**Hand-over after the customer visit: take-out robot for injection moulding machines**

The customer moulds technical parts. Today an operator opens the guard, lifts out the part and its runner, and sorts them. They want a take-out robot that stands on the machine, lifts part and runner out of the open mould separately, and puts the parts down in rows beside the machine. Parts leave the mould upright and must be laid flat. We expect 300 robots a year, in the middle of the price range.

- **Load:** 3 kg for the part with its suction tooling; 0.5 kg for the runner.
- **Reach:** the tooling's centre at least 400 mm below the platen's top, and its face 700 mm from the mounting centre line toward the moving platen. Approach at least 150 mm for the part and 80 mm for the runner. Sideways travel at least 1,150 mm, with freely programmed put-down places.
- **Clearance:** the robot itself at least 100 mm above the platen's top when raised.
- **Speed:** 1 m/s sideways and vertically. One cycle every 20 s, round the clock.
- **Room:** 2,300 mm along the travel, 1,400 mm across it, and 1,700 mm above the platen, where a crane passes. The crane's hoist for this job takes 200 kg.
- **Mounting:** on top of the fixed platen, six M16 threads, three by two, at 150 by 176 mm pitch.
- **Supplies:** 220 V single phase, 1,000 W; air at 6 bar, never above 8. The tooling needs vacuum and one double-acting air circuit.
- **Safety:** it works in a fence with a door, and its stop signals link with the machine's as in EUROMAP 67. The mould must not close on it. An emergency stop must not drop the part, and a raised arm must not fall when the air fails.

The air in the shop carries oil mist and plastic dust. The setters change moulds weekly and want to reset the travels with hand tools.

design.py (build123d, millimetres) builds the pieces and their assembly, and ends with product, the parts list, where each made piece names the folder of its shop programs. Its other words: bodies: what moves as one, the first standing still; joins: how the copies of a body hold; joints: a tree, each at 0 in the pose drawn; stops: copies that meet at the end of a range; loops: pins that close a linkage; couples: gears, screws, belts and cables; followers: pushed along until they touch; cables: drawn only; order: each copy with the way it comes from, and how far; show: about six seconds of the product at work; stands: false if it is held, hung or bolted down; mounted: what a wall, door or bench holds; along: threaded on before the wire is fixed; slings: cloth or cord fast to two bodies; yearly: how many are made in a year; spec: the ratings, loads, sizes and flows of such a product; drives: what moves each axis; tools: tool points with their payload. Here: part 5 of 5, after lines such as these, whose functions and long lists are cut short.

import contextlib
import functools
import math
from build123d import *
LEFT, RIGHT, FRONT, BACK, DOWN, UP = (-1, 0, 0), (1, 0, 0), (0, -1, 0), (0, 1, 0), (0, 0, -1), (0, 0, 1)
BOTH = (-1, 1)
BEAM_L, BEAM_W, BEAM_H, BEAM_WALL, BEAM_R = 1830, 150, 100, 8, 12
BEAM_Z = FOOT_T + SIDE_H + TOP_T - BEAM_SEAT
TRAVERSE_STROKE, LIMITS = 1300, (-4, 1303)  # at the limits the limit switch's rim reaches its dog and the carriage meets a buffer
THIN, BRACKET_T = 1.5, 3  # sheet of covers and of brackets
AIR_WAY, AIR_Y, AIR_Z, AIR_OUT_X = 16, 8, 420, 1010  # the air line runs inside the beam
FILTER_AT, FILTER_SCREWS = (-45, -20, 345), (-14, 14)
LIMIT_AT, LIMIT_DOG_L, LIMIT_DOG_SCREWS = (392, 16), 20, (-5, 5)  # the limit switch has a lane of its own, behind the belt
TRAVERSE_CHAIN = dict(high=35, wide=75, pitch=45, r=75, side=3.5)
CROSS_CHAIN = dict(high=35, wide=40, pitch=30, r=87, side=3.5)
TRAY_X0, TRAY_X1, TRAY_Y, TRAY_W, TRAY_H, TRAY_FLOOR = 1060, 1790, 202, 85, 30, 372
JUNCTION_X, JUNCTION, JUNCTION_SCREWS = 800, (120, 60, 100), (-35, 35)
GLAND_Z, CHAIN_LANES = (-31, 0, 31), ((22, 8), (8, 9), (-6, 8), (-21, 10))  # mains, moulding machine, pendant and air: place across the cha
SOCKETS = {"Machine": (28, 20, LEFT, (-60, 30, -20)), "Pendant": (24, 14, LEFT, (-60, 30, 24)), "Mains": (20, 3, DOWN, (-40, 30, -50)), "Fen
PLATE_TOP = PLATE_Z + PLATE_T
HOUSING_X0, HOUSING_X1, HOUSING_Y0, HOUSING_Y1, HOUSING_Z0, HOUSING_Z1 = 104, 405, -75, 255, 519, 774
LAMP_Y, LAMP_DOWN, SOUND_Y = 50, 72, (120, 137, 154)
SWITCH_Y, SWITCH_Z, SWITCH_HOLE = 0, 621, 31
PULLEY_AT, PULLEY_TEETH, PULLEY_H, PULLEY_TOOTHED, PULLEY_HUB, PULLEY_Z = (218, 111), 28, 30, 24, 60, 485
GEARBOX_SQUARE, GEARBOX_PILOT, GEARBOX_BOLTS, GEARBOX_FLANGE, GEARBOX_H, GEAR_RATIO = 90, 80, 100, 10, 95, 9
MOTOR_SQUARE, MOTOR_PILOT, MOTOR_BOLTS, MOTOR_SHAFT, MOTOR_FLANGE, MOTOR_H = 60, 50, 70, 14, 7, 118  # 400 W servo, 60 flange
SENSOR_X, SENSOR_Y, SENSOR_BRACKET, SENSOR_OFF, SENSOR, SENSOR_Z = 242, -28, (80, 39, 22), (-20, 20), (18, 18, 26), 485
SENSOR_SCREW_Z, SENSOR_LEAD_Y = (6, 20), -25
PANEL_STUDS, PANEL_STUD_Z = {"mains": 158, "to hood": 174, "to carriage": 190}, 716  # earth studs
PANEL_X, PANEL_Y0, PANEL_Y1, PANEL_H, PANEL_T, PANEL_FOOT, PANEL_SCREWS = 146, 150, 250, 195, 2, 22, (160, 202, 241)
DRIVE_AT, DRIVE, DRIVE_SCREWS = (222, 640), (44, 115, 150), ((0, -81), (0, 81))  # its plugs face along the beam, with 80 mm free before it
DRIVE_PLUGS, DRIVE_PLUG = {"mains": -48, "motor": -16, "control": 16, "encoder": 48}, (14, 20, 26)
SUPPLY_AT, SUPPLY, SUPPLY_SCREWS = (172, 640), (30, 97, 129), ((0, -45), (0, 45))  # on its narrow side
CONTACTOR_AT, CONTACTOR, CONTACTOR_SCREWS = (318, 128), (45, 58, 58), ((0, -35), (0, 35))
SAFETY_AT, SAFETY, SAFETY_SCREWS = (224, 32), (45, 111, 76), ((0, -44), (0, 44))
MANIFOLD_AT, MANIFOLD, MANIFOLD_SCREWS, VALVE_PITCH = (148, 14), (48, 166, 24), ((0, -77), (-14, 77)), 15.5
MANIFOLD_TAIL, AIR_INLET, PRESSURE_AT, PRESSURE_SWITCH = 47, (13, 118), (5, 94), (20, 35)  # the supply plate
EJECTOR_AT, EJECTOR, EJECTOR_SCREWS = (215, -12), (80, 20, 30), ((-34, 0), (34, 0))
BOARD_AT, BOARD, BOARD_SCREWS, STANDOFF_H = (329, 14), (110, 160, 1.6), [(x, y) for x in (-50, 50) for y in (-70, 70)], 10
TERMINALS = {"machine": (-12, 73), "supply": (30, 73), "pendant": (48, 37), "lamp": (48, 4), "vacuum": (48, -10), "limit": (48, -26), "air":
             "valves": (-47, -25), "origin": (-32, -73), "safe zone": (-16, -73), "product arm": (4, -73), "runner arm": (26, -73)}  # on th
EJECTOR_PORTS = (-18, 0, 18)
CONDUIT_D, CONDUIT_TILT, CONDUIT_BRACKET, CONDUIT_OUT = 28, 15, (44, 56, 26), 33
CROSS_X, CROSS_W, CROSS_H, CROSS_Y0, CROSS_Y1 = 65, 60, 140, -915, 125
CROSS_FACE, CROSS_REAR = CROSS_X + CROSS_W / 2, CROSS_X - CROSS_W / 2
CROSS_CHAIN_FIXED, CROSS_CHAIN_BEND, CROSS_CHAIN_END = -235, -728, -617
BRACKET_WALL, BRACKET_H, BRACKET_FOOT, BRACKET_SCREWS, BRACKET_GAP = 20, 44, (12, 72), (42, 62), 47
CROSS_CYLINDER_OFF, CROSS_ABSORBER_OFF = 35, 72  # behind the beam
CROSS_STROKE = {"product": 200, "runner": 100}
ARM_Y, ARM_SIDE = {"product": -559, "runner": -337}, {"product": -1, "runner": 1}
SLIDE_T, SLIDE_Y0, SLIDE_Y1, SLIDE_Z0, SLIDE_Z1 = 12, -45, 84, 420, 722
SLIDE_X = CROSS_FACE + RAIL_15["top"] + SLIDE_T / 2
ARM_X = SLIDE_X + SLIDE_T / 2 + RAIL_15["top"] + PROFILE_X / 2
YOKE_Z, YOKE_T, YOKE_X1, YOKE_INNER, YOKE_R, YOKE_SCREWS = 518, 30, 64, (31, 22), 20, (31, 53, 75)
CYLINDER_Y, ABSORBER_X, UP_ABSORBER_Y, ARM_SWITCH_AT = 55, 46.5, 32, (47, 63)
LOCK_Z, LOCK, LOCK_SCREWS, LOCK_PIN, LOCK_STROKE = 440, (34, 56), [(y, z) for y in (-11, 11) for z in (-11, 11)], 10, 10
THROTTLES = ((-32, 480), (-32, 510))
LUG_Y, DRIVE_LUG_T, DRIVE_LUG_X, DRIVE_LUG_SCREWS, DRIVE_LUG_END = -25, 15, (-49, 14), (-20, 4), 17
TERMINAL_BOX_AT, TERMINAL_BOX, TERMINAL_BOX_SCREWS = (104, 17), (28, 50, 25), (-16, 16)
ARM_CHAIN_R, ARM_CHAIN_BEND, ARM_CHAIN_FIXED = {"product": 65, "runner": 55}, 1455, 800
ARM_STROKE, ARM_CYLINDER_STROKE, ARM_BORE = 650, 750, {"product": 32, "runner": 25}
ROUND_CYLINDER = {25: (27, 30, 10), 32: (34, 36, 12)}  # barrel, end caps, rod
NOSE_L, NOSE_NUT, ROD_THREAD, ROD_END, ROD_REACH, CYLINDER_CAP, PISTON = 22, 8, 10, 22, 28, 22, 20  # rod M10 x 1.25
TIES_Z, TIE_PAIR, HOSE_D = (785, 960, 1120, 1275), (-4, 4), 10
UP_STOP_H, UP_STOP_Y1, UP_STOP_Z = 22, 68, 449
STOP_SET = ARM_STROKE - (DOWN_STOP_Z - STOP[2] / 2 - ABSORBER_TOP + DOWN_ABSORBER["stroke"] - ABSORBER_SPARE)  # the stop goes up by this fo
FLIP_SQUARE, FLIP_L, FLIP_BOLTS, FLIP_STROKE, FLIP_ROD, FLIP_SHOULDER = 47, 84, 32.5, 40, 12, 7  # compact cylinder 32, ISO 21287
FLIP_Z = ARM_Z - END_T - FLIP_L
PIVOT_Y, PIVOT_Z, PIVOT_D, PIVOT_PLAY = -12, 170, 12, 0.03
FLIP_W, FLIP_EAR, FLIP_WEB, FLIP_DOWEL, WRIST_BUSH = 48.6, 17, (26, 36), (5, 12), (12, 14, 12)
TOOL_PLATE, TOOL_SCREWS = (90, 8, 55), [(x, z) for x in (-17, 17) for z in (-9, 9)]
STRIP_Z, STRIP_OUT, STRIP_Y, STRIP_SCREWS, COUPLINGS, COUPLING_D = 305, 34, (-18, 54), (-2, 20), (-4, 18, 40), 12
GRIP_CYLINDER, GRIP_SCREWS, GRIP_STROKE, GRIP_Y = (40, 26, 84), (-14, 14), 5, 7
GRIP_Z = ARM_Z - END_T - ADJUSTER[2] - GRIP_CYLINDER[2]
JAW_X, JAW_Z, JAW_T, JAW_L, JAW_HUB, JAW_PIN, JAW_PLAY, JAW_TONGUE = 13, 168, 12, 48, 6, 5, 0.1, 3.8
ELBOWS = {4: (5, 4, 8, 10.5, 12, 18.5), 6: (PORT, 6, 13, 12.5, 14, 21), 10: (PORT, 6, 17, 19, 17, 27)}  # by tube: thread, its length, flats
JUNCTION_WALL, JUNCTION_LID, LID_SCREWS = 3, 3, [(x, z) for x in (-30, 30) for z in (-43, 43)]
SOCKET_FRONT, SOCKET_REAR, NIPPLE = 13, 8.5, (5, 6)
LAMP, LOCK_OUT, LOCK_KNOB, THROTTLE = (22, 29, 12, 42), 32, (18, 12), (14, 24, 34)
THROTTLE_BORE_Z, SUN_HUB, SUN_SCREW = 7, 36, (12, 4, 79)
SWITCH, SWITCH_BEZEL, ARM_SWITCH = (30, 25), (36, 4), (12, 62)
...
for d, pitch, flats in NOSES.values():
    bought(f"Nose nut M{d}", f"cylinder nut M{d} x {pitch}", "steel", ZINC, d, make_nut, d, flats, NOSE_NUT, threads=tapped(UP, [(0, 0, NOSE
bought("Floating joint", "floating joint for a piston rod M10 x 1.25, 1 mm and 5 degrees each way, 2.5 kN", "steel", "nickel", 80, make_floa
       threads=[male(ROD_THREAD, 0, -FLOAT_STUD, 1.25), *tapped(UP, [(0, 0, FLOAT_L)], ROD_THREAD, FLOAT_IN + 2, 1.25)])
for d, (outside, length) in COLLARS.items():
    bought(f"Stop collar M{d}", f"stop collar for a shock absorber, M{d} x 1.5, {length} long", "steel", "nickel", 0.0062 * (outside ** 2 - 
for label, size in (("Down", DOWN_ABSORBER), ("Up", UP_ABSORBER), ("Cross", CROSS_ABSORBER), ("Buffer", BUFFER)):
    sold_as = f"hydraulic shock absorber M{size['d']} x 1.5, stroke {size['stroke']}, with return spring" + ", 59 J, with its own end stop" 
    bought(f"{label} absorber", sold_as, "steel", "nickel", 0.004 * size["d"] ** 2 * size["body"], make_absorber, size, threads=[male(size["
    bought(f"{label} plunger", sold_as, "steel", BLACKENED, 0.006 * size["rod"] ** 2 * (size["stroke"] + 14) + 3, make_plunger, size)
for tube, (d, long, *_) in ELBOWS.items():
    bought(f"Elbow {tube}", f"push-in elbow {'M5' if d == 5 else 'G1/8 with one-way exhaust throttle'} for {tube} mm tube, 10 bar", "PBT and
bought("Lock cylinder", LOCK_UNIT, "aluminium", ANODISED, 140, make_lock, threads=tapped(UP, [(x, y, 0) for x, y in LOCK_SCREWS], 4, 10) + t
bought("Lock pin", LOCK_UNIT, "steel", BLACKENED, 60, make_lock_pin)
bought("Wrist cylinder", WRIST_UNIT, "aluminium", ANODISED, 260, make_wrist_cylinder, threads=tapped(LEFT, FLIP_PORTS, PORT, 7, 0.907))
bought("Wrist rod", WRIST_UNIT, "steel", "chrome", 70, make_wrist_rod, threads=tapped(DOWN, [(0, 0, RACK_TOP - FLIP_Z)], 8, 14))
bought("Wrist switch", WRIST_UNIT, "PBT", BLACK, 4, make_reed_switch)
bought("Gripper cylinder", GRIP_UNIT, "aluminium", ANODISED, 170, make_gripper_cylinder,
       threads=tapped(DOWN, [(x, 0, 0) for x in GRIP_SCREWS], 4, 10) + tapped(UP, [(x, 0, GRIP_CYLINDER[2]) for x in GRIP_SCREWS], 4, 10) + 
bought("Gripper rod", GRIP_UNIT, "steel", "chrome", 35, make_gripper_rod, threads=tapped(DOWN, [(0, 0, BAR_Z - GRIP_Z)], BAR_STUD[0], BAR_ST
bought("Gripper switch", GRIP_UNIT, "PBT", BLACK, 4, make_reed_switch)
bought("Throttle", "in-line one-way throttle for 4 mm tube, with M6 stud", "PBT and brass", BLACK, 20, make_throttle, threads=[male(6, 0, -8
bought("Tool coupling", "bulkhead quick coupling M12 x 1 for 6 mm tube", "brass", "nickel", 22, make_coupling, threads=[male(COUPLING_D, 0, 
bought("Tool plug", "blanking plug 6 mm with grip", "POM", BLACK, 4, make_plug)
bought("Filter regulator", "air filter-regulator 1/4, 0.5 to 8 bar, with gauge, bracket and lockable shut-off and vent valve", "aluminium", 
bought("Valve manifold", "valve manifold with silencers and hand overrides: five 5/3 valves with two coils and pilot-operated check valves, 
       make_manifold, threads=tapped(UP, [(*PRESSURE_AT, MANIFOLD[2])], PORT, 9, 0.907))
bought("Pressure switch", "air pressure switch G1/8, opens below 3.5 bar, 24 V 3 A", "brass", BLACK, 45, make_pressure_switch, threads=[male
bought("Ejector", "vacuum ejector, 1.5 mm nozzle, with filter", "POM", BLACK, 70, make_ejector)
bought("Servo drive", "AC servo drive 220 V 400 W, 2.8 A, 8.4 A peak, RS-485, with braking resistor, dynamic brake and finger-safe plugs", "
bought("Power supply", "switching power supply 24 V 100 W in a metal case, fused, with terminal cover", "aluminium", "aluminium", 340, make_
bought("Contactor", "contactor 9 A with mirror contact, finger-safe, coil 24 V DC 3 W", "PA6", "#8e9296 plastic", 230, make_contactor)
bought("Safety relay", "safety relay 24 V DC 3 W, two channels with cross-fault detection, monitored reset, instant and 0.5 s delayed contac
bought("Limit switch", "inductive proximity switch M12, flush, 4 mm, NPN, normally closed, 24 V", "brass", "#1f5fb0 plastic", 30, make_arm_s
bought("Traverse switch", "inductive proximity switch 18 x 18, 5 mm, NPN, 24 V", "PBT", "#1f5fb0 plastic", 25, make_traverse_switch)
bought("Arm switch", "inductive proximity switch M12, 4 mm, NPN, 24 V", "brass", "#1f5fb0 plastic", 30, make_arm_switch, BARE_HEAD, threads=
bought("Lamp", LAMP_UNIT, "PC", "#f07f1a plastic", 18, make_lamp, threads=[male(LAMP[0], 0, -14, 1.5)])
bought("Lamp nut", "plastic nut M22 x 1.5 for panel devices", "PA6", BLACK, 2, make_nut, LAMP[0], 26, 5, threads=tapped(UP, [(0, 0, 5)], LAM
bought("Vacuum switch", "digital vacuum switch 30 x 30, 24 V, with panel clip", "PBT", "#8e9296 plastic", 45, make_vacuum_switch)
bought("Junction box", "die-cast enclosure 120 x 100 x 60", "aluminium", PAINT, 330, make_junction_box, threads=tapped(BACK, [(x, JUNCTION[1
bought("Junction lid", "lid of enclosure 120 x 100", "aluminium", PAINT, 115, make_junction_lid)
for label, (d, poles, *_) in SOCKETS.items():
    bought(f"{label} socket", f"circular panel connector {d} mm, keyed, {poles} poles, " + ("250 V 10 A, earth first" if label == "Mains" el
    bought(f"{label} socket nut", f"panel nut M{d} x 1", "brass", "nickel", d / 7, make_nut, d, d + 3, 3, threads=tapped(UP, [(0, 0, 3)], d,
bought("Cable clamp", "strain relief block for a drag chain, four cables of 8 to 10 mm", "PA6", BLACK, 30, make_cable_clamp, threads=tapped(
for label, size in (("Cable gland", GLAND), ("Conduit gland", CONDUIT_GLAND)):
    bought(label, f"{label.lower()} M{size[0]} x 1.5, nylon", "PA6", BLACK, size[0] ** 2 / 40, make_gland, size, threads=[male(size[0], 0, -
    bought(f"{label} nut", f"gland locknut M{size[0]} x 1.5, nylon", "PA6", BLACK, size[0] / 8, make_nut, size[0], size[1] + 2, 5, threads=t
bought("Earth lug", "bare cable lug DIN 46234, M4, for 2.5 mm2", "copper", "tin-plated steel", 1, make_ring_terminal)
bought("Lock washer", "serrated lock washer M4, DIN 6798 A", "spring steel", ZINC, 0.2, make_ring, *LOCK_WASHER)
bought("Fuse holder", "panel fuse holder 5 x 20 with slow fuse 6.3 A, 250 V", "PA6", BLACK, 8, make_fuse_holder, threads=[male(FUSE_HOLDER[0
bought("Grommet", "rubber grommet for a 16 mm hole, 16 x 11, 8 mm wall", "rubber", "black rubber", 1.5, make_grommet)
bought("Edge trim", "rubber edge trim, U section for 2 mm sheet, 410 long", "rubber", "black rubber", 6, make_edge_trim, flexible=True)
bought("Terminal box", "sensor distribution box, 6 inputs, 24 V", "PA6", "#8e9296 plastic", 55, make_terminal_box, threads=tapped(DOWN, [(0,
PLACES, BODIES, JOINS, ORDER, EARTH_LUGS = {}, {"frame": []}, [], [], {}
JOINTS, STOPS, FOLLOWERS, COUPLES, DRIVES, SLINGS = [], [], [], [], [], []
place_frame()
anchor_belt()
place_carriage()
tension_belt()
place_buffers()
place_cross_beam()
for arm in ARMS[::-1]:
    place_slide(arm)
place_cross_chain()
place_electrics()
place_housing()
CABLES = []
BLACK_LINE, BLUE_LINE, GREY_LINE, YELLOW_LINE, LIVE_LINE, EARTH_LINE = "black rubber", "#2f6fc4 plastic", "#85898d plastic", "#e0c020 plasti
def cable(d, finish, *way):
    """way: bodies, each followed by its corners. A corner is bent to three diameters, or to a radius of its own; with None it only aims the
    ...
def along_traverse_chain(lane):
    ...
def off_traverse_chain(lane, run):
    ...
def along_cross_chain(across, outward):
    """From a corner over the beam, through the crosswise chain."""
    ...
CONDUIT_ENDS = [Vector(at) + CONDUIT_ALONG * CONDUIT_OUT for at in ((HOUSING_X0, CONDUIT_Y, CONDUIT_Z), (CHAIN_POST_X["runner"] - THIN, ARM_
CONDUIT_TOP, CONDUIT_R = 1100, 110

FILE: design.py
def along_conduit(u, v, beyond):
    """The conduit's arch, or a lane in it, and a length beyond either gland."""
    (first, last), shift = CONDUIT_ENDS, CONDUIT_ALONG * u
    low = [first + shift + (0, v, 0), last + shift - (0, v, 0)]
    rise = lambda p, z: p + CONDUIT_UP * ((z - p.Z) / CONDUIT_UP.Z)
    return [low[0] - CONDUIT_UP * beyond, (*rise(low[0], 830), 200), (30 - u, low[0].Y - 35, CONDUIT_TOP + v, CONDUIT_R + v), "runner slide",
            (20 - u, low[1].Y + 15, CONDUIT_TOP + v - 15, CONDUIT_R + v), (*rise(low[1], 950), 100), low[1] - CONDUIT_UP * beyond]


def along_arm(arm, across, outward, z):
    """From beside the chain post through the arm's chain, and down in its profile to the slot."""
    y, r = ARM_Y[arm] + across, ARM_CHAIN_R[arm] + outward
    x = ARM_X + outward - 2 * r
    return [(x + 42, y, ARM_CHAIN_FIXED - 37), (x, y, ARM_CHAIN_FIXED - 37), (x, y, ARM_CHAIN_FIXED + 20), f"{arm} arm",
            (x, y, ARM_CHAIN_BEND + r, r), (x + 2 * r, y, ARM_CHAIN_BEND + r, r), (x + 2 * r, y, z)]


def over_post(arm, across, outward, z):
    return (ARM_X - outward - 2 * ARM_CHAIN_R[arm] + 42, ARM_Y[arm] + across, z)


def valve(k, port):
    return Vector(MANIFOLD_AT[0] + VALVE_PORTS_X[port], MANIFOLD_AT[1] + VALVE_Y[k], PLATE_TOP + VALVE_TOP)


def terminal(name, z=None):
    """A terminal block on the board, or the point over it at that height."""
    u, v = TERMINALS[name]
    return Vector(BOARD_AT[0] + u, BOARD_AT[1] + v, z or PLATE_TOP + STANDOFF_H + BOARD[2] + 2)


def level(point, z):
    return Vector(point.X, point.Y, z)


MAINS_STRIPPED = 16
MAINS_END = Vector(CONTACTOR_AT[0] + 16, CONTACTOR_AT[1] + 6, PLATE_TOP + CONTACTOR[1] + MAINS_STRIPPED)  # its sheath ends here

def lay_supply():
    box = Vector(JUNCTION_X, BEAM_W / 2, BEAM_Z + BEAM_H / 2)
    x1, y, floor = JUNCTION_X + JUNCTION[0] / 2 + 50, BEAM_W / 2 + JUNCTION[1] / 2, TRAY_FLOOR + TRAVERSE_CHAIN["high"] / 2
    machine, pendant, mains, fence = [box + at - Vector(face) * (JUNCTION_WALL + SOCKET_REAR) for *_, face, at in SOCKETS.values()]
    sheath = Vector(JUNCTION_X + 12, y, box.Z + GLAND_Z[0])  # where the cores of the mains cable part
    (mains_lane, _), (machine_lane, _), (pendant_lane, _), (air_lane, _) = CHAIN_LANES
    starts = ([sheath], *[[at, at + (25, 0, 0), (JUNCTION_X + 25, y, box.Z + z)] for at, z in zip((machine, pendant), GLAND_Z[1:])])
    ends = ([off_traverse_chain(mains_lane, 50), level(MAINS_END, 668), MAINS_END],
            [off_traverse_chain(machine_lane, 70), terminal("machine", 623), terminal("machine")],
            [off_traverse_chain(pendant_lane, 34), (366, 110, 600), terminal("pendant", 600), terminal("pendant")])
    for (lane, d), finish, z, start, end in zip(CHAIN_LANES, (BLACK_LINE, GREY_LINE, GREY_LINE), GLAND_Z, starts, ends):
        cable(d, finish, "frame", *start, (x1 + 22 - lane, y, box.Z + z), (x1 + 70 - lane, TRAY_Y + lane, floor), *along_traverse_chain(lane), *end)
    cable(4, GREY_LINE, "frame", fence, fence + (0, -6, 16), machine + (40, -12, 0), machine + (0, -8, 0))
    fuse, r = Vector(JUNCTION_X + FUSE_AT[0], BEAM_W / 2 + FUSE_AT[1], sheath.Z), FUSE_HOLDER[0] / 2 - 1
    cable(2.5, LIVE_LINE, "frame", mains + (4, 3, 0), mains + (4, 3, 15), fuse + (-r, 0, 10))
    cable(2.5, LIVE_LINE, "frame", fuse + (r, 0, -3), sheath + (0, 2, 0))
    cable(2.5, BLUE_LINE, "frame", mains + (-4, 0, 0), mains + (-4, 0, 11), sheath + (0, -1, 1.7))
    cable(2.5, EARTH_LINE, "frame", mains + (2, -4, 0), mains + (2, -4, 9), sheath + (0, -1, -1.7))
    stud, beam, strap, tray = [EARTH_LUGS[name] for name in ("junction box", "beam", "to tray", "tray")]
    cable(2.5, EARTH_LINE, "frame", mains + (0, -6, 0), mains + (0, -6, 18), stud + (-10, 0, 14), stud + (-8, 0, 0), stud)
    cable(2.5, EARTH_LINE, "frame", mains + (-2, -6, 0), mains + (-2, -6, 15), beam - (14, 0, 0), beam)
    cable(3, EARTH_LINE, "frame", strap, level(strap, 355), tray - (16, 0, 0), tray)
    inlet = Vector(*moved(MANIFOLD_AT, [AIR_INLET])[0], PLATE_TOP + MANIFOLD[2])
    cable(HOSE_D, BLUE_LINE, "frame", (FILTER_AT[0], AIR_Y, FILTER_AT[2] + 10), (FILTER_AT[0], AIR_Y, AIR_Z), (AIR_OUT_X, AIR_Y, AIR_Z), (AIR_OUT_X, 100, AIR_Z), (AIR_OUT_X, TRAY_Y + air_lane, floor),
          *along_traverse_chain(air_lane), off_traverse_chain(air_lane, 50), (290, 149.5, 620), (inlet.X, 149.5, 620), level(inlet, 576), inlet)


def lay_housing():
    contactor, relay = Vector(*CONTACTOR_AT, PLATE_TOP + CONTACTOR[1]), Vector(*SAFETY_AT, PLATE_TOP + SAFETY[1])
    supply = Vector(PANEL_X, SUPPLY_AT[0] + 7, SUPPLY_AT[1] + SUPPLY[2] / 2 - 14)
    arch = lambda a, b, z: ("carriage", a, level(a, z), level(b, z), b)

    def into_drive(name):
        plug = Vector(PANEL_X + DRIVE[1] + DRIVE_PLUG[1], DRIVE_AT[0], DRIVE_AT[1] + DRIVE_PLUGS[name])
        return plug + (28, 0, 0), plug

    cable(7, BLACK_LINE, "carriage", contactor + (-16, 8, 0), contactor + (-16, 8, 45), *into_drive("mains"))
    cable(6, BLACK_LINE, "carriage", contactor + (16, 15, 0), contactor + (16, 15, 22), (290, supply.Y, 735), level(supply, 735) + (75, 0, 0), supply + (75, 0, 0))
    cable(5, "#c0281e plastic", "carriage", supply + (35, 0, 0), level(supply, 748) + (35, 0, 0), (280, 160, 748), terminal("supply", 650), terminal("supply"))
    cable(5, GREY_LINE, "carriage", terminal("drive"), terminal("drive", 656), *into_drive("control"))
    for d, finish, name, z in zip((7, 6), ("#e07818 plastic", "#3c8c4a plastic"), ("motor", "encoder"), MOTOR_PLUGS_Z):
        plug = Vector(PULLEY_AT[0] + MOTOR_SQUARE / 2 + 11, PULLEY_AT[1], PLATE_TOP + GEARBOX_H + z)
        cable(d, finish, "carriage", *into_drive(name)[::-1], plug + (36, 0, 0), plug)
    cable(7, GREY_LINE, *arch(terminal("safety"), relay + (6, -8, 0), 675))
    cable(5, BLACK_LINE, *arch(relay + (22, 8, 0), contactor + (-16, -12, 0), 666))
    coils = Vector(MANIFOLD_AT[0] + MANIFOLD[0] / 2 - 6, MANIFOLD_AT[1] + VALVE_Y[0], PLATE_TOP + VALVE_TOP + 15)
    cable(8, GREY_LINE, *arch(terminal("valves"), coils, 640))
    pressure = Vector(*moved(MANIFOLD_AT, [PRESSURE_AT])[0], PLATE_TOP + MANIFOLD[2] + PRESSURE_SWITCH[1])
    cable(4, BLACK_LINE, "carriage", terminal("air"), terminal("air", 575), (275, 62, 600), (178, 66, 600), level(pressure, 630), pressure)
    cable(4, BLACK_LINE, *arch(Vector(*LIMIT_AT, SENSOR_Z + ARM_SWITCH[1]), terminal("limit"), 570))
    lamp, switch = on_slope(LAMP_Y) - SLOPE_OUT * LAMP[3], Vector(HOUSING_X1 - SWITCH[1], SWITCH_Y, SWITCH_Z)
    cable(4, BLACK_LINE, "carriage", terminal("lamp"), terminal("lamp", 586), (360, -45, 600), (296, -45, 660), lamp - SLOPE_OUT * 28, lamp)
    cable(4, BLACK_LINE, "carriage", terminal("vacuum"), terminal("vacuum", 578), (350, 70, 578), (315, 70, 613), switch + (-60, 0, -8), switch + (0, 0, -8))
    for x, name, z in zip(SENSOR_OFF, ("origin", "safe zone"), (600, 580)):
        cable(4, BLACK_LINE, *arch(Vector(SENSOR_X + x, SENSOR_LEAD_Y, SENSOR_Z + SENSOR[2]), terminal(name), z))
    first, second, third, hood, wall, base = [EARTH_LUGS[name] for name in (*PANEL_STUDS, "hood", "wall", "carriage")]
    for finish, y in ((LIVE_LINE, -2), (BLUE_LINE, 2)):
        cable(2.5, finish, "carriage", MAINS_END + (0, y, 0), MAINS_END + (0, 3 * y, -MAINS_STRIPPED))
    cable(2.5, EARTH_LINE, "carriage", MAINS_END + (-2, 0, 0), MAINS_END + (-2, 0, -9), (270, 165, MAINS_END.Z - 9), (270, 165, 757), level(first, 757), first)
    cable(3, EARTH_LINE, "carriage", second, level(second, 763), (285, 150, 763), (385, 100, 644), (385, hood.Y, 644), hood + (0, 0, 12), hood)
    cable(3, EARTH_LINE, "carriage", third, level(third, 750), (wall.X + 10, 170, 750), wall + (0, 14, 0), wall)
    cable(3, EARTH_LINE, "carriage", third, level(third, 748), (200, 193.5, 748), (200, 193.5, base.Z), base)
    inlet, _, gauge = ejector_ports()
    cable(6, BLUE_LINE, *arch(valve(6, 1), inlet, 655))
    cable(4, BLUE_LINE, "carriage", gauge, level(gauge, 700), (280, -58, 700), (290, -58, switch.Z + 8), switch + (-70, 0, 8), switch + (0, 0, 8))


def ejector_ports():
    return [Vector(EJECTOR_AT[0] + x, EJECTOR_AT[1], PLATE_TOP + EJECTOR[2] - 4) for x in EJECTOR_PORTS]


def lay_cross_cylinders():
    x = CROSS_REAR - CROSS_CYLINDER_OFF
    for arm, k in (("runner", 7), ("product", 8)):
        s, stroke = ARM_SIDE[arm], CROSS_STROKE[arm]
        shoulder = ARM_Y[arm] + s * LUG_Y + DRIVE_LUG_T / 2 + BRACKET_GAP + BRACKET_WALL + NOSE_NUT + stroke * (s > 0)
        z = CROSS_LEVEL[arm] + s * (ROUND_CYLINDER[25][1] / 2 + ELBOWS[6][4])
        for port, (_, _, along) in enumerate(cylinder_ports(25, stroke)):
            start, y, top, lane = valve(k, port), shoulder + along + ELBOWS[6][5] - 4, 684 + 9 * port, x - 14 * (1 - port)
            cable(6, BLACK_LINE, "carriage", start, level(start, top), (lane, start.Y, top), (lane, start.Y - 45, z), *([(lane, y + 70, z), (x, y + 30, z)] if lane != x else []), (x, y, z))


def to_slide(arm, d, start, lane, turn_y=None):
    """The way of a line from the housing to a slide: through the crosswise chain, or through the conduit."""
    if arm == "runner":
        return ["carriage", *start, *along_conduit(*lane, 45)]
    z, out = CROSS_CHAIN_Z - lane[1], Vector(CROSS_X + lane[0], CROSS_CHAIN_END + 3.2 * d, CROSS_CHAIN_Z + 2 * CROSS_CHAIN["r"] + lane[1])
    return ["carriage", *start[:-1], level(start[-1], z), (out.X, start[-1].Y, z), *along_cross_chain(*lane), out]


def from_valve(k, port):
    return [valve(k, port), level(valve(k, port), 655)]


def lay_slide(arm):
    s, slide, o = ARM_SIDE[arm], f"{arm} slide", Vector(ARM_X, ARM_Y[arm], 0)
    at = lambda x, y, z: o + (x, s * y, z)
    (barrel, cap, _), (*_, axis, reach) = ROUND_CYLINDER[ARM_BORE[arm]], ELBOWS[HOSE_D]
    tied, port = barrel / 2 + HOSE_D / 2, cap / 2 + axis
    low, high = [YOKE_Z + YOKE_T / 2 + NOSE_NUT + z for *_, z in cylinder_ports(ARM_BORE[arm], ARM_CYLINDER_STROKE)]
    up_the_cylinder = [at(tied, CYLINDER_Y, TIES_Z[-1] + 14), at(port, CYLINDER_Y, high - reach + 4)]
    box = Vector(TERMINAL_BOX_AT[0], o.Y + s * TERMINAL_BOX_AT[1], BRIDGE_TOP + TERMINAL_BOX[2])
    behind, (upper, lower) = SLIDE_X - SLIDE_T / 2 - THROTTLE_BORE_Z - ARM_X, sorted((z for _, z in THROTTLES), reverse=True)
    near, far = THROTTLES[0][0] - THROTTLE[1] / 2, THROTTLES[0][0] + THROTTLE[1] / 2
    if arm == "product":
        cable(HOSE_D, BLACK_LINE, *to_slide(arm, HOSE_D, from_valve(3, 0), (-10.5, 5.5)), at(-62, 26, 869), at(-62, 84, 775), at(14, 86, 790), at(tied + 2, CYLINDER_Y + 2, 880), at(tied, CYLINDER_Y, 935), *up_the_cylinder)
        cable(HOSE_D, BLACK_LINE, *to_slide(arm, HOSE_D, from_valve(3, 1), (-10.5, -5.5)), at(26, 26, 858), at(tied, CYLINDER_Y, 815), at(tied, CYLINDER_Y, 740), at(port, CYLINDER_Y, 640), at(port, CYLINDER_Y, low + reach - 4))
        lock_line = [*to_slide(arm, 4, from_valve(2, 1), (13, -6)), at(-62, 10, 880), at(-62, near - 21, 880)]
        cable(5, GREY_LINE, *to_slide(arm, 5, [terminal("product arm"), terminal("product arm", 690), Vector(170, -40, 690)], (13, 0)), box + (0, -12, 90), box + (0, -12, 0))
    else:
        cable(HOSE_D, BLACK_LINE, *to_slide(arm, HOSE_D, from_valve(0, 0), (-5.5, 0)), at(-135, 60, 790), at(-42, 72, 775), at(-25, 76, 690), at(45, 72, 690), at(tied, CYLINDER_Y, 765), *up_the_cylinder)
        cable(HOSE_D, BLACK_LINE, *to_slide(arm, HOSE_D, from_valve(0, 1), (5.5, 0)), at(-145, 36, 790), at(-60, 29, 775), at(port, 29, 750), at(port, CYLINDER_Y, 640), at(port, CYLINDER_Y, low + reach - 4))
        lock_line = [*to_slide(arm, 4, from_valve(2, 0), (-4, 8)), at(-140, near - 21, 790)]
        cable(5, GREY_LINE, *to_slide(arm, 5, [terminal("runner arm"), terminal("runner arm", 668), (125, -58, 668)], (3, 8)), at(-135, 30, 810), box + (0, 16, 45), box + (0, 16, 0))
    cable(4, BLUE_LINE, *lock_line, at(behind, near - 21, 750), at(behind, near - 21, upper), at(behind, near + 4, upper))
    cable(4, BLUE_LINE, slide, at(behind, far - 4, upper), at(behind, far + 16, upper), at(behind, far + 16, lower), at(behind, far - 4, lower))
    lock = Vector(SLIDE_X - SLIDE_T / 2 + LOCK_PORT[2], o.Y - LOCK_PORT[0] - ELBOWS[4][4], LOCK_Z + ELBOWS[4][5] - 4)
    cable(4, BLACK_LINE, slide, at(behind, near + 4, lower), at(behind, near - 14, lower), at(lock.X - ARM_X, near - 14, lower), level(lock, lower), lock)
    cable(4, BLACK_LINE, slide, at(*ARM_SWITCH_AT, UP_STOP_Z + UP_STOP_H / 2 + 2 + ARM_SWITCH[1]), at(*ARM_SWITCH_AT, 560), at(54, 70, 600), at(54, 70, 735), at(20, 92, 742), at(-45, 80, 742), box + (30, s * 14, -13), box + (TERMINAL_BOX[0] / 2, s * 14, -13))
    return box


def lay_wrist(box):
    arm, o = "product", Vector(ARM_X, ARM_Y["product"], 0)
    into_arm = lambda start, lane, inner, z: [*to_slide(arm, 6, start, lane), over_post(arm, *inner, 863 + lane[1]), *along_arm(arm, *inner, z)]
    for port, (lane, across, z) in enumerate((((-1.5, 7), 0, 394), ((-1.5, 0), 8, 386))):
        elbow = o + (FLIP_PORTS[port][0] - ELBOWS[6][4], ELBOWS[6][5] - 4, FLIP_Z + FLIP_PORTS[port][2])
        cable(6, BLACK_LINE, *into_arm(from_valve(4, port), lane, (across, -5.5), z), o + (-5.5, 48, z), elbow + (0, 34, 0), elbow)
    starts = (from_valve(5, 0), from_valve(5, 1), [ejector_ports()[1], level(ejector_ports()[1], 690), Vector(165, 45, 690)])
    for start, finish, lane, across, y, z in zip(starts, (YELLOW_LINE, BLUE_LINE, BLACK_LINE), ((5.5, 7), (5.5, 0), (2, -7)), (-8, 0, 8), COUPLINGS, (402, 394, 386)):
        coupling = o + (STRIP_X + COUPLING_X, y, STRIP_Z + THIN + COUPLING[1] - 4)
        cable(6, finish, *into_arm(start, lane, (across, 2), z), o + (2, 50, z), (coupling.X, o.Y + 45, z - 4), coupling + (0, 0, 18), coupling)
    switch = o + (-7, -FLIP_SQUARE / 2, FLIP_Z + 33)
    cable(4, BLACK_LINE, "product slide", box + (10, -16, 0), box + (10, -16, 50), over_post(arm, -8, -5.5, box.Z + 50), *along_arm(arm, -8, -5.5, 378), o + (-5.5, 32, 378), o + (-52, 32, 372), o + (-45, -36, 365), switch + (-4, -12, 25), switch)
    cable(3, BLACK_LINE, "product arm", switch, switch + (8, -14, -16), switch + (22, -14, 14), switch + (14, 0, 18))


def lay_gripper(box):
    arm, o = "runner", Vector(ARM_X, ARM_Y["runner"], 0)
    for port, (way, lane, inner, z) in enumerate(((1, (-3, -8), (-8, 2), 402), (-1, (3, -8), (-8, -5), 396))):
        elbow = o + (way * (ELBOWS[4][5] - 4), GRIP_Y + GRIP_PORTS[port][1] - ELBOWS[4][4], GRIP_Z + GRIP_PORTS[port][2])
        cable(4, BLACK_LINE, *to_slide(arm, 4, from_valve(1, port), lane), o + (-140, -34, 815 + 8 * port), o + (-85, -34, 815 + 8 * port), over_post(arm, *inner, 800), *along_arm(arm, *inner, z),
              o + (inner[1], -36, z), o + (way * 20, -34, 330), elbow + (way * 22, 0, 0), elbow)
    switch = o + (GRIP_CYLINDER[0] / 2, GRIP_Y, GRIP_Z + 58)
    cable(3, BLACK_LINE, "runner slide", box + (-6, -2, 0), box + (-6, -2, 45), over_post(arm, 0, 0, box.Z + 45), *along_arm(arm, 0, 0, 385), o + (0, -30, 385), o + (30, -28, 305), switch + (12, 0, 12), switch)


lay_supply()
lay_housing()
lay_cross_cylinders()
cable(CONDUIT_D, BLACK_LINE, "carriage", *along_conduit(0, 0, 0))
lay_wrist(lay_slide("product"))
lay_gripper(lay_slide("runner"))


if __name__ == "__main__":
    assembly = Compound(children=[
        *[at * shape("Foot") for at in PLACES["Foot"]],  # Foot
        *[at * shape("Pedestal side") for at in PLACES["Pedestal side"]],  # Pedestal side
        *[at * shape("End web") for at in PLACES["End web"]],  # End web
        *[at * shape("Under web") for at in PLACES["Under web"]],  # Under web
        *[at * shape("Pedestal top") for at in PLACES["Pedestal top"]],  # Pedestal top
        *[at * shape("Traverse beam") for at in PLACES["Traverse beam"]],  # Traverse beam
        *[at * shape("Beam end plate") for at in PLACES["Beam end plate"]],  # Beam end plate
        *[at * shape("Cap screw M10x25") for at in PLACES["Cap screw M10x25"]],  # Cap screw M10x25
        *[at * shape("Grommet") for at in PLACES["Grommet"]],  # Grommet
        *[at * shape("Sensor dog") for at in PLACES["Sensor dog"]],  # Sensor dog
        *[at * shape("Zone dog") for at in PLACES["Zone dog"]],  # Zone dog
        *[at * shape("Limit dog") for at in PLACES["Limit dog"]],  # Limit dog
        *[at * shape("Cap screw M4x8") for at in PLACES["Cap screw M4x8"]],  # Cap screw M4x8
        *[at * shape("Filter regulator") for at in PLACES["Filter regulator"]],  # Filter regulator
        *[at * shape("Cap screw M5x12") for at in PLACES["Cap screw M5x12"]],  # Cap screw M5x12
        *[at * shape("End cover") for at in PLACES["End cover"]],  # End cover
        *[at * shape("Guard") for at in PLACES["Guard"]],  # Guard
        *[at * shape("Button screw M4x10") for at in PLACES["Button screw M4x10"]],  # Button screw M4x10
        *[at * shape("Nylon nut M4") for at in PLACES["Nylon nut M4"]],  # Nylon nut M4
        *[at * shape("Cap screw M5x10") for at in PLACES["Cap screw M5x10"]],  # Cap screw M5x10
        *[at * shape("Chain tray") for at in PLACES["Chain tray"]],  # Chain tray
        *[at * shape("Tray arm") for at in PLACES["Tray arm"]],  # Tray arm
        *[at * shape("Cap screw M6x12") for at in PLACES["Cap screw M6x12"]],  # Cap screw M6x12
        *[at * shape("Button screw M4x16") for at in PLACES["Button screw M4x16"]],  # Button screw M4x16
        *[at * shape("Lock washer") for at in PLACES["Lock washer"]],  # Lock washer
        *[at * shape("Nut M4") for at in PLACES["Nut M4"]],  # Nut M4
        *[at * shape("Earth lug") for at in PLACES["Earth lug"]],  # Earth lug
        *[at * shape("Cap screw M4x12") for at in PLACES["Cap screw M4x12"]],  # Cap screw M4x12
        *[at * shape("Cable clamp") for at in PLACES["Cable clamp"]],  # Cable clamp
        *[at * shape("Cap screw M4x10") for at in PLACES["Cap screw M4x10"]],  # Cap screw M4x10
        *[at * shape("Junction box") for at in PLACES["Junction box"]],  # Junction box
        *[at * shape("Cap screw M4x16") for at in PLACES["Cap screw M4x16"]],  # Cap screw M4x16
        *[at * shape("Cable gland") for at in PLACES["Cable gland"]],  # Cable gland
        *[at * shape("Cable gland nut") for at in PLACES["Cable gland nut"]],  # Cable gland nut
        *[at * shape("Fence socket") for at in PLACES["Fence socket"]],  # Fence socket
        *[at * shape("Fence socket nut") for at in PLACES["Fence socket nut"]],  # Fence socket nut
        *[at * shape("Mains socket") for at in PLACES["Mains socket"]],  # Mains socket
        *[at * shape("Mains socket nut") for at in PLACES["Mains socket nut"]],  # Mains socket nut
        *[at * shape("Pendant socket") for at in PLACES["Pendant socket"]],  # Pendant socket
        *[at * shape("Pendant socket nut") for at in PLACES["Pendant socket nut"]],  # Pendant socket nut
        *[at * shape("Machine socket") for at in PLACES["Machine socket"]],  # Machine socket
        *[at * shape("Machine socket nut") for at in PLACES["Machine socket nut"]],  # Machine socket nut
        *[at * shape("Fuse holder") for at in PLACES["Fuse holder"]],  # Fuse holder
        *[at * shape("Lock nut M12") for at in PLACES["Lock nut M12"]],  # Lock nut M12
        *[at * shape("Junction lid") for at in PLACES["Junction lid"]],  # Junction lid
        *[at * shape("Belt anchor") for at in PLACES["Belt anchor"]],  # Belt anchor
        *[at * shape("Cap screw M6x50") for at in PLACES["Cap screw M6x50"]],  # Cap screw M6x50
        *[at * shape("Belt run") for at in PLACES["Belt run"]],  # Belt run
        *[at * shape("Belt clamp") for at in PLACES["Belt clamp"]],  # Belt clamp
        *[at * shape("Cap screw M4x25") for at in PLACES["Cap screw M4x25"]],  # Cap screw M4x25
        *[at * shape("Traverse rail") for at in PLACES["Traverse rail"]],  # Traverse rail
        *[at * shape("Cap screw M5x16") for at in PLACES["Cap screw M5x16"]],  # Cap screw M5x16
        *[at * shape("Traverse block") for at in PLACES["Traverse block"]],  # Traverse block
        *[at * shape("Riser") for at in PLACES["Riser"]],  # Riser
        *[at * shape("Carriage plate") for at in PLACES["Carriage plate"]],  # Carriage plate
        *[at * shape("Idler") for at in PLACES["Idler"]],  # Idler
        *[at * shape("Outer ring") for at in PLACES["Outer ring"]],  # Outer ring
        *[at * shape("Inner ring") for at in PLACES["Inner ring"]],  # Inner ring
        *[at * shape("Idler axle") for at in PLACES["Idler axle"]],  # Idler axle
        *[at * shape("Circlip") for at in PLACES["Circlip"]],  # Circlip
        *[at * shape("Cap screw M6x16") for at in PLACES["Cap screw M6x16"]],  # Cap screw M6x16
        *[at * shape("Gearbox") for at in PLACES["Gearbox"]],  # Gearbox
        *[at * shape("Gearbox output") for at in PLACES["Gearbox output"]],  # Gearbox output
        *[at * shape("Gearbox input") for at in PLACES["Gearbox input"]],  # Gearbox input
        *[at * shape("Cap screw M6x20") for at in PLACES["Cap screw M6x20"]],  # Cap screw M6x20
        *[at * shape("Servo motor") for at in PLACES["Servo motor"]],  # Servo motor
        *[at * shape("Servo rotor") for at in PLACES["Servo rotor"]],  # Servo rotor
        *[at * shape("Pulley") for at in PLACES["Pulley"]],  # Pulley
        *[at * shape("Locking bush") for at in PLACES["Locking bush"]],  # Locking bush
        *[at * shape("Sensor bracket") for at in PLACES["Sensor bracket"]],  # Sensor bracket
        *[at * shape("Traverse switch") for at in PLACES["Traverse switch"]],  # Traverse switch
        *[at * shape("Cap screw M3x25") for at in PLACES["Cap screw M3x25"]],  # Cap screw M3x25
        *[at * shape("Nylon nut M3") for at in PLACES["Nylon nut M3"]],  # Nylon nut M3
        *[at * shape("Limit switch") for at in PLACES["Limit switch"]],  # Limit switch
        *[at * shape("Nip guard") for at in PLACES["Nip guard"]],  # Nip guard
        *[at * shape("Dowel 8x20") for at in PLACES["Dowel 8x20"]],  # Dowel 8x20
        *[at * shape("Belt loop") for at in PLACES["Belt loop"]],  # Belt loop
        *[at * shape("Cap screw M5x35") for at in PLACES["Cap screw M5x35"]],  # Cap screw M5x35
        *[at * shape("Belt slider") for at in PLACES["Belt slider"]],  # Belt slider
        *[at * shape("Jack rod") for at in PLACES["Jack rod"]],  # Jack rod
        *[at * shape("Tension block") for at in PLACES["Tension block"]],  # Tension block
        *[at * shape("Nylon nut M8") for at in PLACES["Nylon nut M8"]],  # Nylon nut M8
        *[at * shape("Traverse cap") for at in PLACES["Traverse cap"]],  # Traverse cap
        *[at * shape("Buffer post") for at in PLACES["Buffer post"]],  # Buffer post
        *[at * shape("Cap screw M8x20") for at in PLACES["Cap screw M8x20"]],  # Cap screw M8x20
        *[at * shape("Buffer absorber") for at in PLACES["Buffer absorber"]],  # Buffer absorber
        *[at * shape("Buffer plunger") for at in PLACES["Buffer plunger"]],  # Buffer plunger
        *[at * shape("Lock nut M20") for at in PLACES["Lock nut M20"]],  # Lock nut M20
        *[at * shape("Cross beam") for at in PLACES["Cross beam"]],  # Cross beam
        *[at * shape("Cross rail") for at in PLACES["Cross rail"]],  # Cross rail
        *[at * shape("Cross block") for at in PLACES["Cross block"]],  # Cross block
        *[at * shape("Cross cap") for at in PLACES["Cross cap"]],  # Cross cap
        *[at * shape("Runner profile") for at in PLACES["Runner profile"]],  # Runner profile
        *[at * shape("Arm rail") for at in PLACES["Arm rail"]],  # Arm rail
        *[at * shape("Lock catch") for at in PLACES["Lock catch"]],  # Lock catch
        *[at * shape("Arm block") for at in PLACES["Arm block"]],  # Arm block
        *[at * shape("Slide plate") for at in PLACES["Slide plate"]],  # Slide plate
        *[at * shape("Lock cylinder") for at in PLACES["Lock cylinder"]],  # Lock cylinder
        *[at * shape("Lock pin") for at in PLACES["Lock pin"]],  # Lock pin
        *[at * shape("Cap screw M4x20") for at in PLACES["Cap screw M4x20"]],  # Cap screw M4x20
        *[at * shape("Elbow 4") for at in PLACES["Elbow 4"]],  # Elbow 4
        *[at * shape("Throttle") for at in PLACES["Throttle"]],  # Throttle
        *[at * shape("Yoke") for at in PLACES["Yoke"]],  # Yoke
        *[at * shape("Cap screw M8x30") for at in PLACES["Cap screw M8x30"]],  # Cap screw M8x30
        *[at * shape("Down absorber") for at in PLACES["Down absorber"]],  # Down absorber
        *[at * shape("Down plunger") for at in PLACES["Down plunger"]],  # Down plunger
        *[at * shape("Stop collar M20") for at in PLACES["Stop collar M20"]],  # Stop collar M20
        *[at * shape("Up absorber") for at in PLACES["Up absorber"]],  # Up absorber
        *[at * shape("Up plunger") for at in PLACES["Up plunger"]],  # Up plunger
        *[at * shape("Lock nut M14") for at in PLACES["Lock nut M14"]],  # Lock nut M14
        *[at * shape("Stop collar M14") for at in PLACES["Stop collar M14"]],  # Stop collar M14
        *[at * shape("Arm switch") for at in PLACES["Arm switch"]],  # Arm switch
        *[at * shape("Double slot nut") for at in PLACES["Double slot nut"]],  # Double slot nut
        *[at * shape("Up stop") for at in PLACES["Up stop"]],  # Up stop
        *[at * shape("Cap screw M6x25") for at in PLACES["Cap screw M6x25"]],  # Cap screw M6x25
        *[at * shape("Down stop") for at in PLACES["Down stop"]],  # Down stop
        *[at * shape("Top bracket") for at in PLACES["Top bracket"]],  # Top bracket
        *[at * shape("Gripper plate") for at in PLACES["Gripper plate"]],  # Gripper plate
        *[at * shape("Cap screw M5x20") for at in PLACES["Cap screw M5x20"]],  # Cap screw M5x20
        *[at * shape("Gripper cylinder") for at in PLACES["Gripper cylinder"]],  # Gripper cylinder
        *[at * shape("Gripper rod") for at in PLACES["Gripper rod"]],  # Gripper rod
        *[at * shape("Gripper switch") for at in PLACES["Gripper switch"]],  # Gripper switch
        *[at * shape("Adjusting block") for at in PLACES["Adjusting block"]],  # Adjusting block
        *[at * shape("Cap screw M4x40") for at in PLACES["Cap screw M4x40"]],  # Cap screw M4x40
        *[at * shape("Drive bar") for at in PLACES["Drive bar"]],  # Drive bar
        *[at * shape("Gripper head") for at in PLACES["Gripper head"]],  # Gripper head
        *[at * shape("Cap screw M4x30") for at in PLACES["Cap screw M4x30"]],  # Cap screw M4x30
        *[at * shape("Jaw") for at in PLACES["Jaw"]],  # Jaw
        *[at * shape("Dowel 5x26") for at in PLACES["Dowel 5x26"]],  # Dowel 5x26
        *[at * shape("Dowel 4x12") for at in PLACES["Dowel 4x12"]],  # Dowel 4x12
        *[at * shape("Floating joint") for at in PLACES["Floating joint"]],  # Floating joint
        *[at * shape("Lock nut M10") for at in PLACES["Lock nut M10"]],  # Lock nut M10
        *[at * shape("Runner arm cylinder") for at in PLACES["Runner arm cylinder"]],  # Runner arm cylinder
        *[at * shape("Runner arm rod") for at in PLACES["Runner arm rod"]],  # Runner arm rod
        *[at * shape("Nose nut M22") for at in PLACES["Nose nut M22"]],  # Nose nut M22
        *[at * shape("Elbow 10") for at in PLACES["Elbow 10"]],  # Elbow 10
        *[at * shape("Runner tie") for at in PLACES["Runner tie"]],  # Runner tie
        *[at * shape("Bridge") for at in PLACES["Bridge"]],  # Bridge
        *[at * shape("Runner lug") for at in PLACES["Runner lug"]],  # Runner lug
        *[at * shape("Terminal box") for at in PLACES["Terminal box"]],  # Terminal box
        *[at * shape("Post foot") for at in PLACES["Post foot"]],  # Post foot
        *[at * shape("Chain post") for at in PLACES["Chain post"]],  # Chain post
        *[at * shape("Conduit bracket") for at in PLACES["Conduit bracket"]],  # Conduit bracket
        *[at * shape("Conduit gland") for at in PLACES["Conduit gland"]],  # Conduit gland
        *[at * shape("Conduit gland nut") for at in PLACES["Conduit gland nut"]],  # Conduit gland nut
        *[at * shape("Runner chain") for at in PLACES["Runner chain"]],  # Runner chain
        *[at * shape("Slot nut") for at in PLACES["Slot nut"]],  # Slot nut
        *[at * shape("Cross bracket") for at in PLACES["Cross bracket"]],  # Cross bracket
        *[at * shape("Hexagon bolt M6x20") for at in PLACES["Hexagon bolt M6x20"]],  # Hexagon bolt M6x20
        *[at * shape("Cross absorber") for at in PLACES["Cross absorber"]],  # Cross absorber
        *[at * shape("Cross plunger") for at in PLACES["Cross plunger"]],  # Cross plunger
        *[at * shape("Runner cross cylinder") for at in PLACES["Runner cross cylinder"]],  # Runner cross cylinder
        *[at * shape("Runner cross rod") for at in PLACES["Runner cross rod"]],  # Runner cross rod
        *[at * shape("Elbow 6") for at in PLACES["Elbow 6"]],  # Elbow 6
        *[at * shape("Runner cover") for at in PLACES["Runner cover"]],  # Runner cover
        *[at * shape("Button screw M4x8") for at in PLACES["Button screw M4x8"]],  # Button screw M4x8
        *[at * shape("Product profile") for at in PLACES["Product profile"]],  # Product profile
        *[at * shape("Product yoke") for at in PLACES["Product yoke"]],  # Product yoke
        *[at * shape("Wrist plate") for at in PLACES["Wrist plate"]],  # Wrist plate
        *[at * shape("Wrist cylinder") for at in PLACES["Wrist cylinder"]],  # Wrist cylinder
        *[at * shape("Wrist rod") for at in PLACES["Wrist rod"]],  # Wrist rod
        *[at * shape("Wrist switch") for at in PLACES["Wrist switch"]],  # Wrist switch
        *[at * shape("Wrist block") for at in PLACES["Wrist block"]],  # Wrist block
        *[at * shape("Cap screw M5x120") for at in PLACES["Cap screw M5x120"]],  # Cap screw M5x120
        *[at * shape("Rack") for at in PLACES["Rack"]],  # Rack
        *[at * shape("Cap screw M8x25") for at in PLACES["Cap screw M8x25"]],  # Cap screw M8x25
        *[at * shape("Dowel 5x16") for at in PLACES["Dowel 5x16"]],  # Dowel 5x16
        *[at * shape("Wrist cheek") for at in PLACES["Wrist cheek"]],  # Wrist cheek
        *[at * shape("Flip block") for at in PLACES["Flip block"]],  # Flip block
        *[at * shape("Wrist bush") for at in PLACES["Wrist bush"]],  # Wrist bush
        *[at * shape("Pinion") for at in PLACES["Pinion"]],  # Pinion
        *[at * shape("Dowel 5x45") for at in PLACES["Dowel 5x45"]],  # Dowel 5x45
        *[at * shape("Tool plate") for at in PLACES["Tool plate"]],  # Tool plate
        *[at * shape("Pivot pin") for at in PLACES["Pivot pin"]],  # Pivot pin
        *[at * shape("Rack roller") for at in PLACES["Rack roller"]],  # Rack roller
        *[at * shape("Dowel 6x65") for at in PLACES["Dowel 6x65"]],  # Dowel 6x65
        *[at * shape("Stop plate") for at in PLACES["Stop plate"]],  # Stop plate
        *[at * shape("Set screw M6x45") for at in PLACES["Set screw M6x45"]],  # Set screw M6x45
        *[at * shape("Nut M6") for at in PLACES["Nut M6"]],  # Nut M6
        *[at * shape("Coupling strip") for at in PLACES["Coupling strip"]],  # Coupling strip
        *[at * shape("Tool coupling") for at in PLACES["Tool coupling"]],  # Tool coupling
        *[at * shape("Tool plug") for at in PLACES["Tool plug"]],  # Tool plug
        *[at * shape("Button screw M4x6") for at in PLACES["Button screw M4x6"]],  # Button screw M4x6
        *[at * shape("Product arm cylinder") for at in PLACES["Product arm cylinder"]],  # Product arm cylinder
        *[at * shape("Product arm rod") for at in PLACES["Product arm rod"]],  # Product arm rod
        *[at * shape("Nose nut M24") for at in PLACES["Nose nut M24"]],  # Nose nut M24
        *[at * shape("Product tie") for at in PLACES["Product tie"]],  # Product tie
        *[at * shape("Product lug") for at in PLACES["Product lug"]],  # Product lug
        *[at * shape("Lug tie") for at in PLACES["Lug tie"]],  # Lug tie
        *[at * shape("Cap screw M5x25") for at in PLACES["Cap screw M5x25"]],  # Cap screw M5x25
        *[at * shape("Chain shelf") for at in PLACES["Chain shelf"]],  # Chain shelf
        *[at * shape("Product chain") for at in PLACES["Product chain"]],  # Product chain
        *[at * shape("Product cross cylinder") for at in PLACES["Product cross cylinder"]],  # Product cross cylinder
        *[at * shape("Product cross rod") for at in PLACES["Product cross rod"]],  # Product cross rod
        *[at * shape("Product cover") for at in PLACES["Product cover"]],  # Product cover
        *[at * shape("Cross chain") for at in PLACES["Cross chain"]],  # Cross chain
        *[at * shape("Housing wall") for at in PLACES["Housing wall"]],  # Housing wall
        *[at * shape("Edge trim") for at in PLACES["Edge trim"]],  # Edge trim
        *[at * shape("Notch plate") for at in PLACES["Notch plate"]],  # Notch plate
        *[at * shape("Chain stand") for at in PLACES["Chain stand"]],  # Chain stand
        *[at * shape("Traverse chain") for at in PLACES["Traverse chain"]],  # Traverse chain
        *[at * shape("Drive panel") for at in PLACES["Drive panel"]],  # Drive panel
        *[at * shape("Servo drive") for at in PLACES["Servo drive"]],  # Servo drive
        *[at * shape("Power supply") for at in PLACES["Power supply"]],  # Power supply
        *[at * shape("Cap screw M3x5") for at in PLACES["Cap screw M3x5"]],  # Cap screw M3x5
        *[at * shape("Contactor") for at in PLACES["Contactor"]],  # Contactor
        *[at * shape("Safety relay") for at in PLACES["Safety relay"]],  # Safety relay
        *[at * shape("Valve manifold") for at in PLACES["Valve manifold"]],  # Valve manifold
        *[at * shape("Cap screw M4x35") for at in PLACES["Cap screw M4x35"]],  # Cap screw M4x35
        *[at * shape("Ejector") for at in PLACES["Ejector"]],  # Ejector
        *[at * shape("Pressure switch") for at in PLACES["Pressure switch"]],  # Pressure switch
        *[at * shape("Standoff") for at in PLACES["Standoff"]],  # Standoff
        *[at * shape("IO board") for at in PLACES["IO board"]],  # IO board
        *[at * shape("Cap screw M3x6") for at in PLACES["Cap screw M3x6"]],  # Cap screw M3x6
        *[at * shape("Housing shell") for at in PLACES["Housing shell"]],  # Housing shell
        *[at * shape("Housing back") for at in PLACES["Housing back"]],  # Housing back
        *[at * shape("Housing front") for at in PLACES["Housing front"]],  # Housing front
        *[at * shape("Lamp") for at in PLACES["Lamp"]],  # Lamp
        *[at * shape("Lamp nut") for at in PLACES["Lamp nut"]],  # Lamp nut
        *[at * shape("Vacuum switch") for at in PLACES["Vacuum switch"]],  # Vacuum switch
    ])

SET_STROKE = ARM_STROKE - STOP_SET  # as the down stops are set
both = lambda axis, value: {f"{arm} {axis}": value for arm in ARMS}

product = {
    "name": "Take-out robot for injection moulding machines",
    "yearly": 300,
    "pieces": PIECES,
    "bodies": BODIES,
    "joins": JOINS,
    "joints": JOINTS,
    "stops": STOPS,
    "loops": [{"between": [jaw, "grip"], "type": "slot", "at": [ARM_X, ARM_Y["runner"] + GRIP_Y, BAR_PIN_Z], "axis": list(BACK), "along": list(Vector(JAW_X, 0, -s * GRIP_STROKE / 2).normalized())} for s, jaw in zip(BOTH, ("left jaw", "right jaw"))],
    "couples": COUPLES,
    "followers": FOLLOWERS,
    "slings": SLINGS,
    "drives": DRIVES,
    "tools": [{"on": "Tool plate-1", "at": [ARM_X, ARM_Y["product"] + PIVOT_Y - FLIP_WEB[1] - TOOL_PLATE[1], PIVOT_Z], "payload_kg": 3},
              {"on": "Gripper head-1", "at": [ARM_X, ARM_Y["runner"] + GRIP_Y, JAW_Z - JAW_L + 10], "payload_kg": 0.5}],
    "cables": CABLES,
    "order": ORDER,
    "show": [{"move": {**both("lock", LOCK_STROKE), "gripper": GRIP_STROKE}, "seconds": 0.2},
             {"move": both("vertical", SET_STROKE), "seconds": 0.6},
             {"move": {f"{arm} crosswise": CROSS_STROKE[arm] for arm in ARMS}, "seconds": 0.5},
             {"move": {"gripper": 0}, "seconds": 0.2},
             {"move": both("crosswise", 0), "seconds": 0.5},
             {"move": both("vertical", 0), "seconds": 0.6},
             {"move": both("lock", 0), "seconds": 0.1},
             {"move": {"traverse": TRAVERSE_STROKE, "wrist": 90}, "seconds": 1.6},
             {"move": both("lock", LOCK_STROKE), "seconds": 0.1},
             {"move": both("vertical", SET_STROKE), "seconds": 0.6},
             {"move": {"gripper": GRIP_STROKE}, "seconds": 0.2},
             {"move": both("vertical", 0), "seconds": 0.6},
             {"move": both("lock", 0), "seconds": 0.1},
             {"move": {"traverse": 0, "wrist": 0, "gripper": 0}, "seconds": 1.6}],
    "stands": False,
    "mounted": ["Foot-1"],
    "spec": {"grams": 165000,
             "volts": 220, "watts": 1000},
}
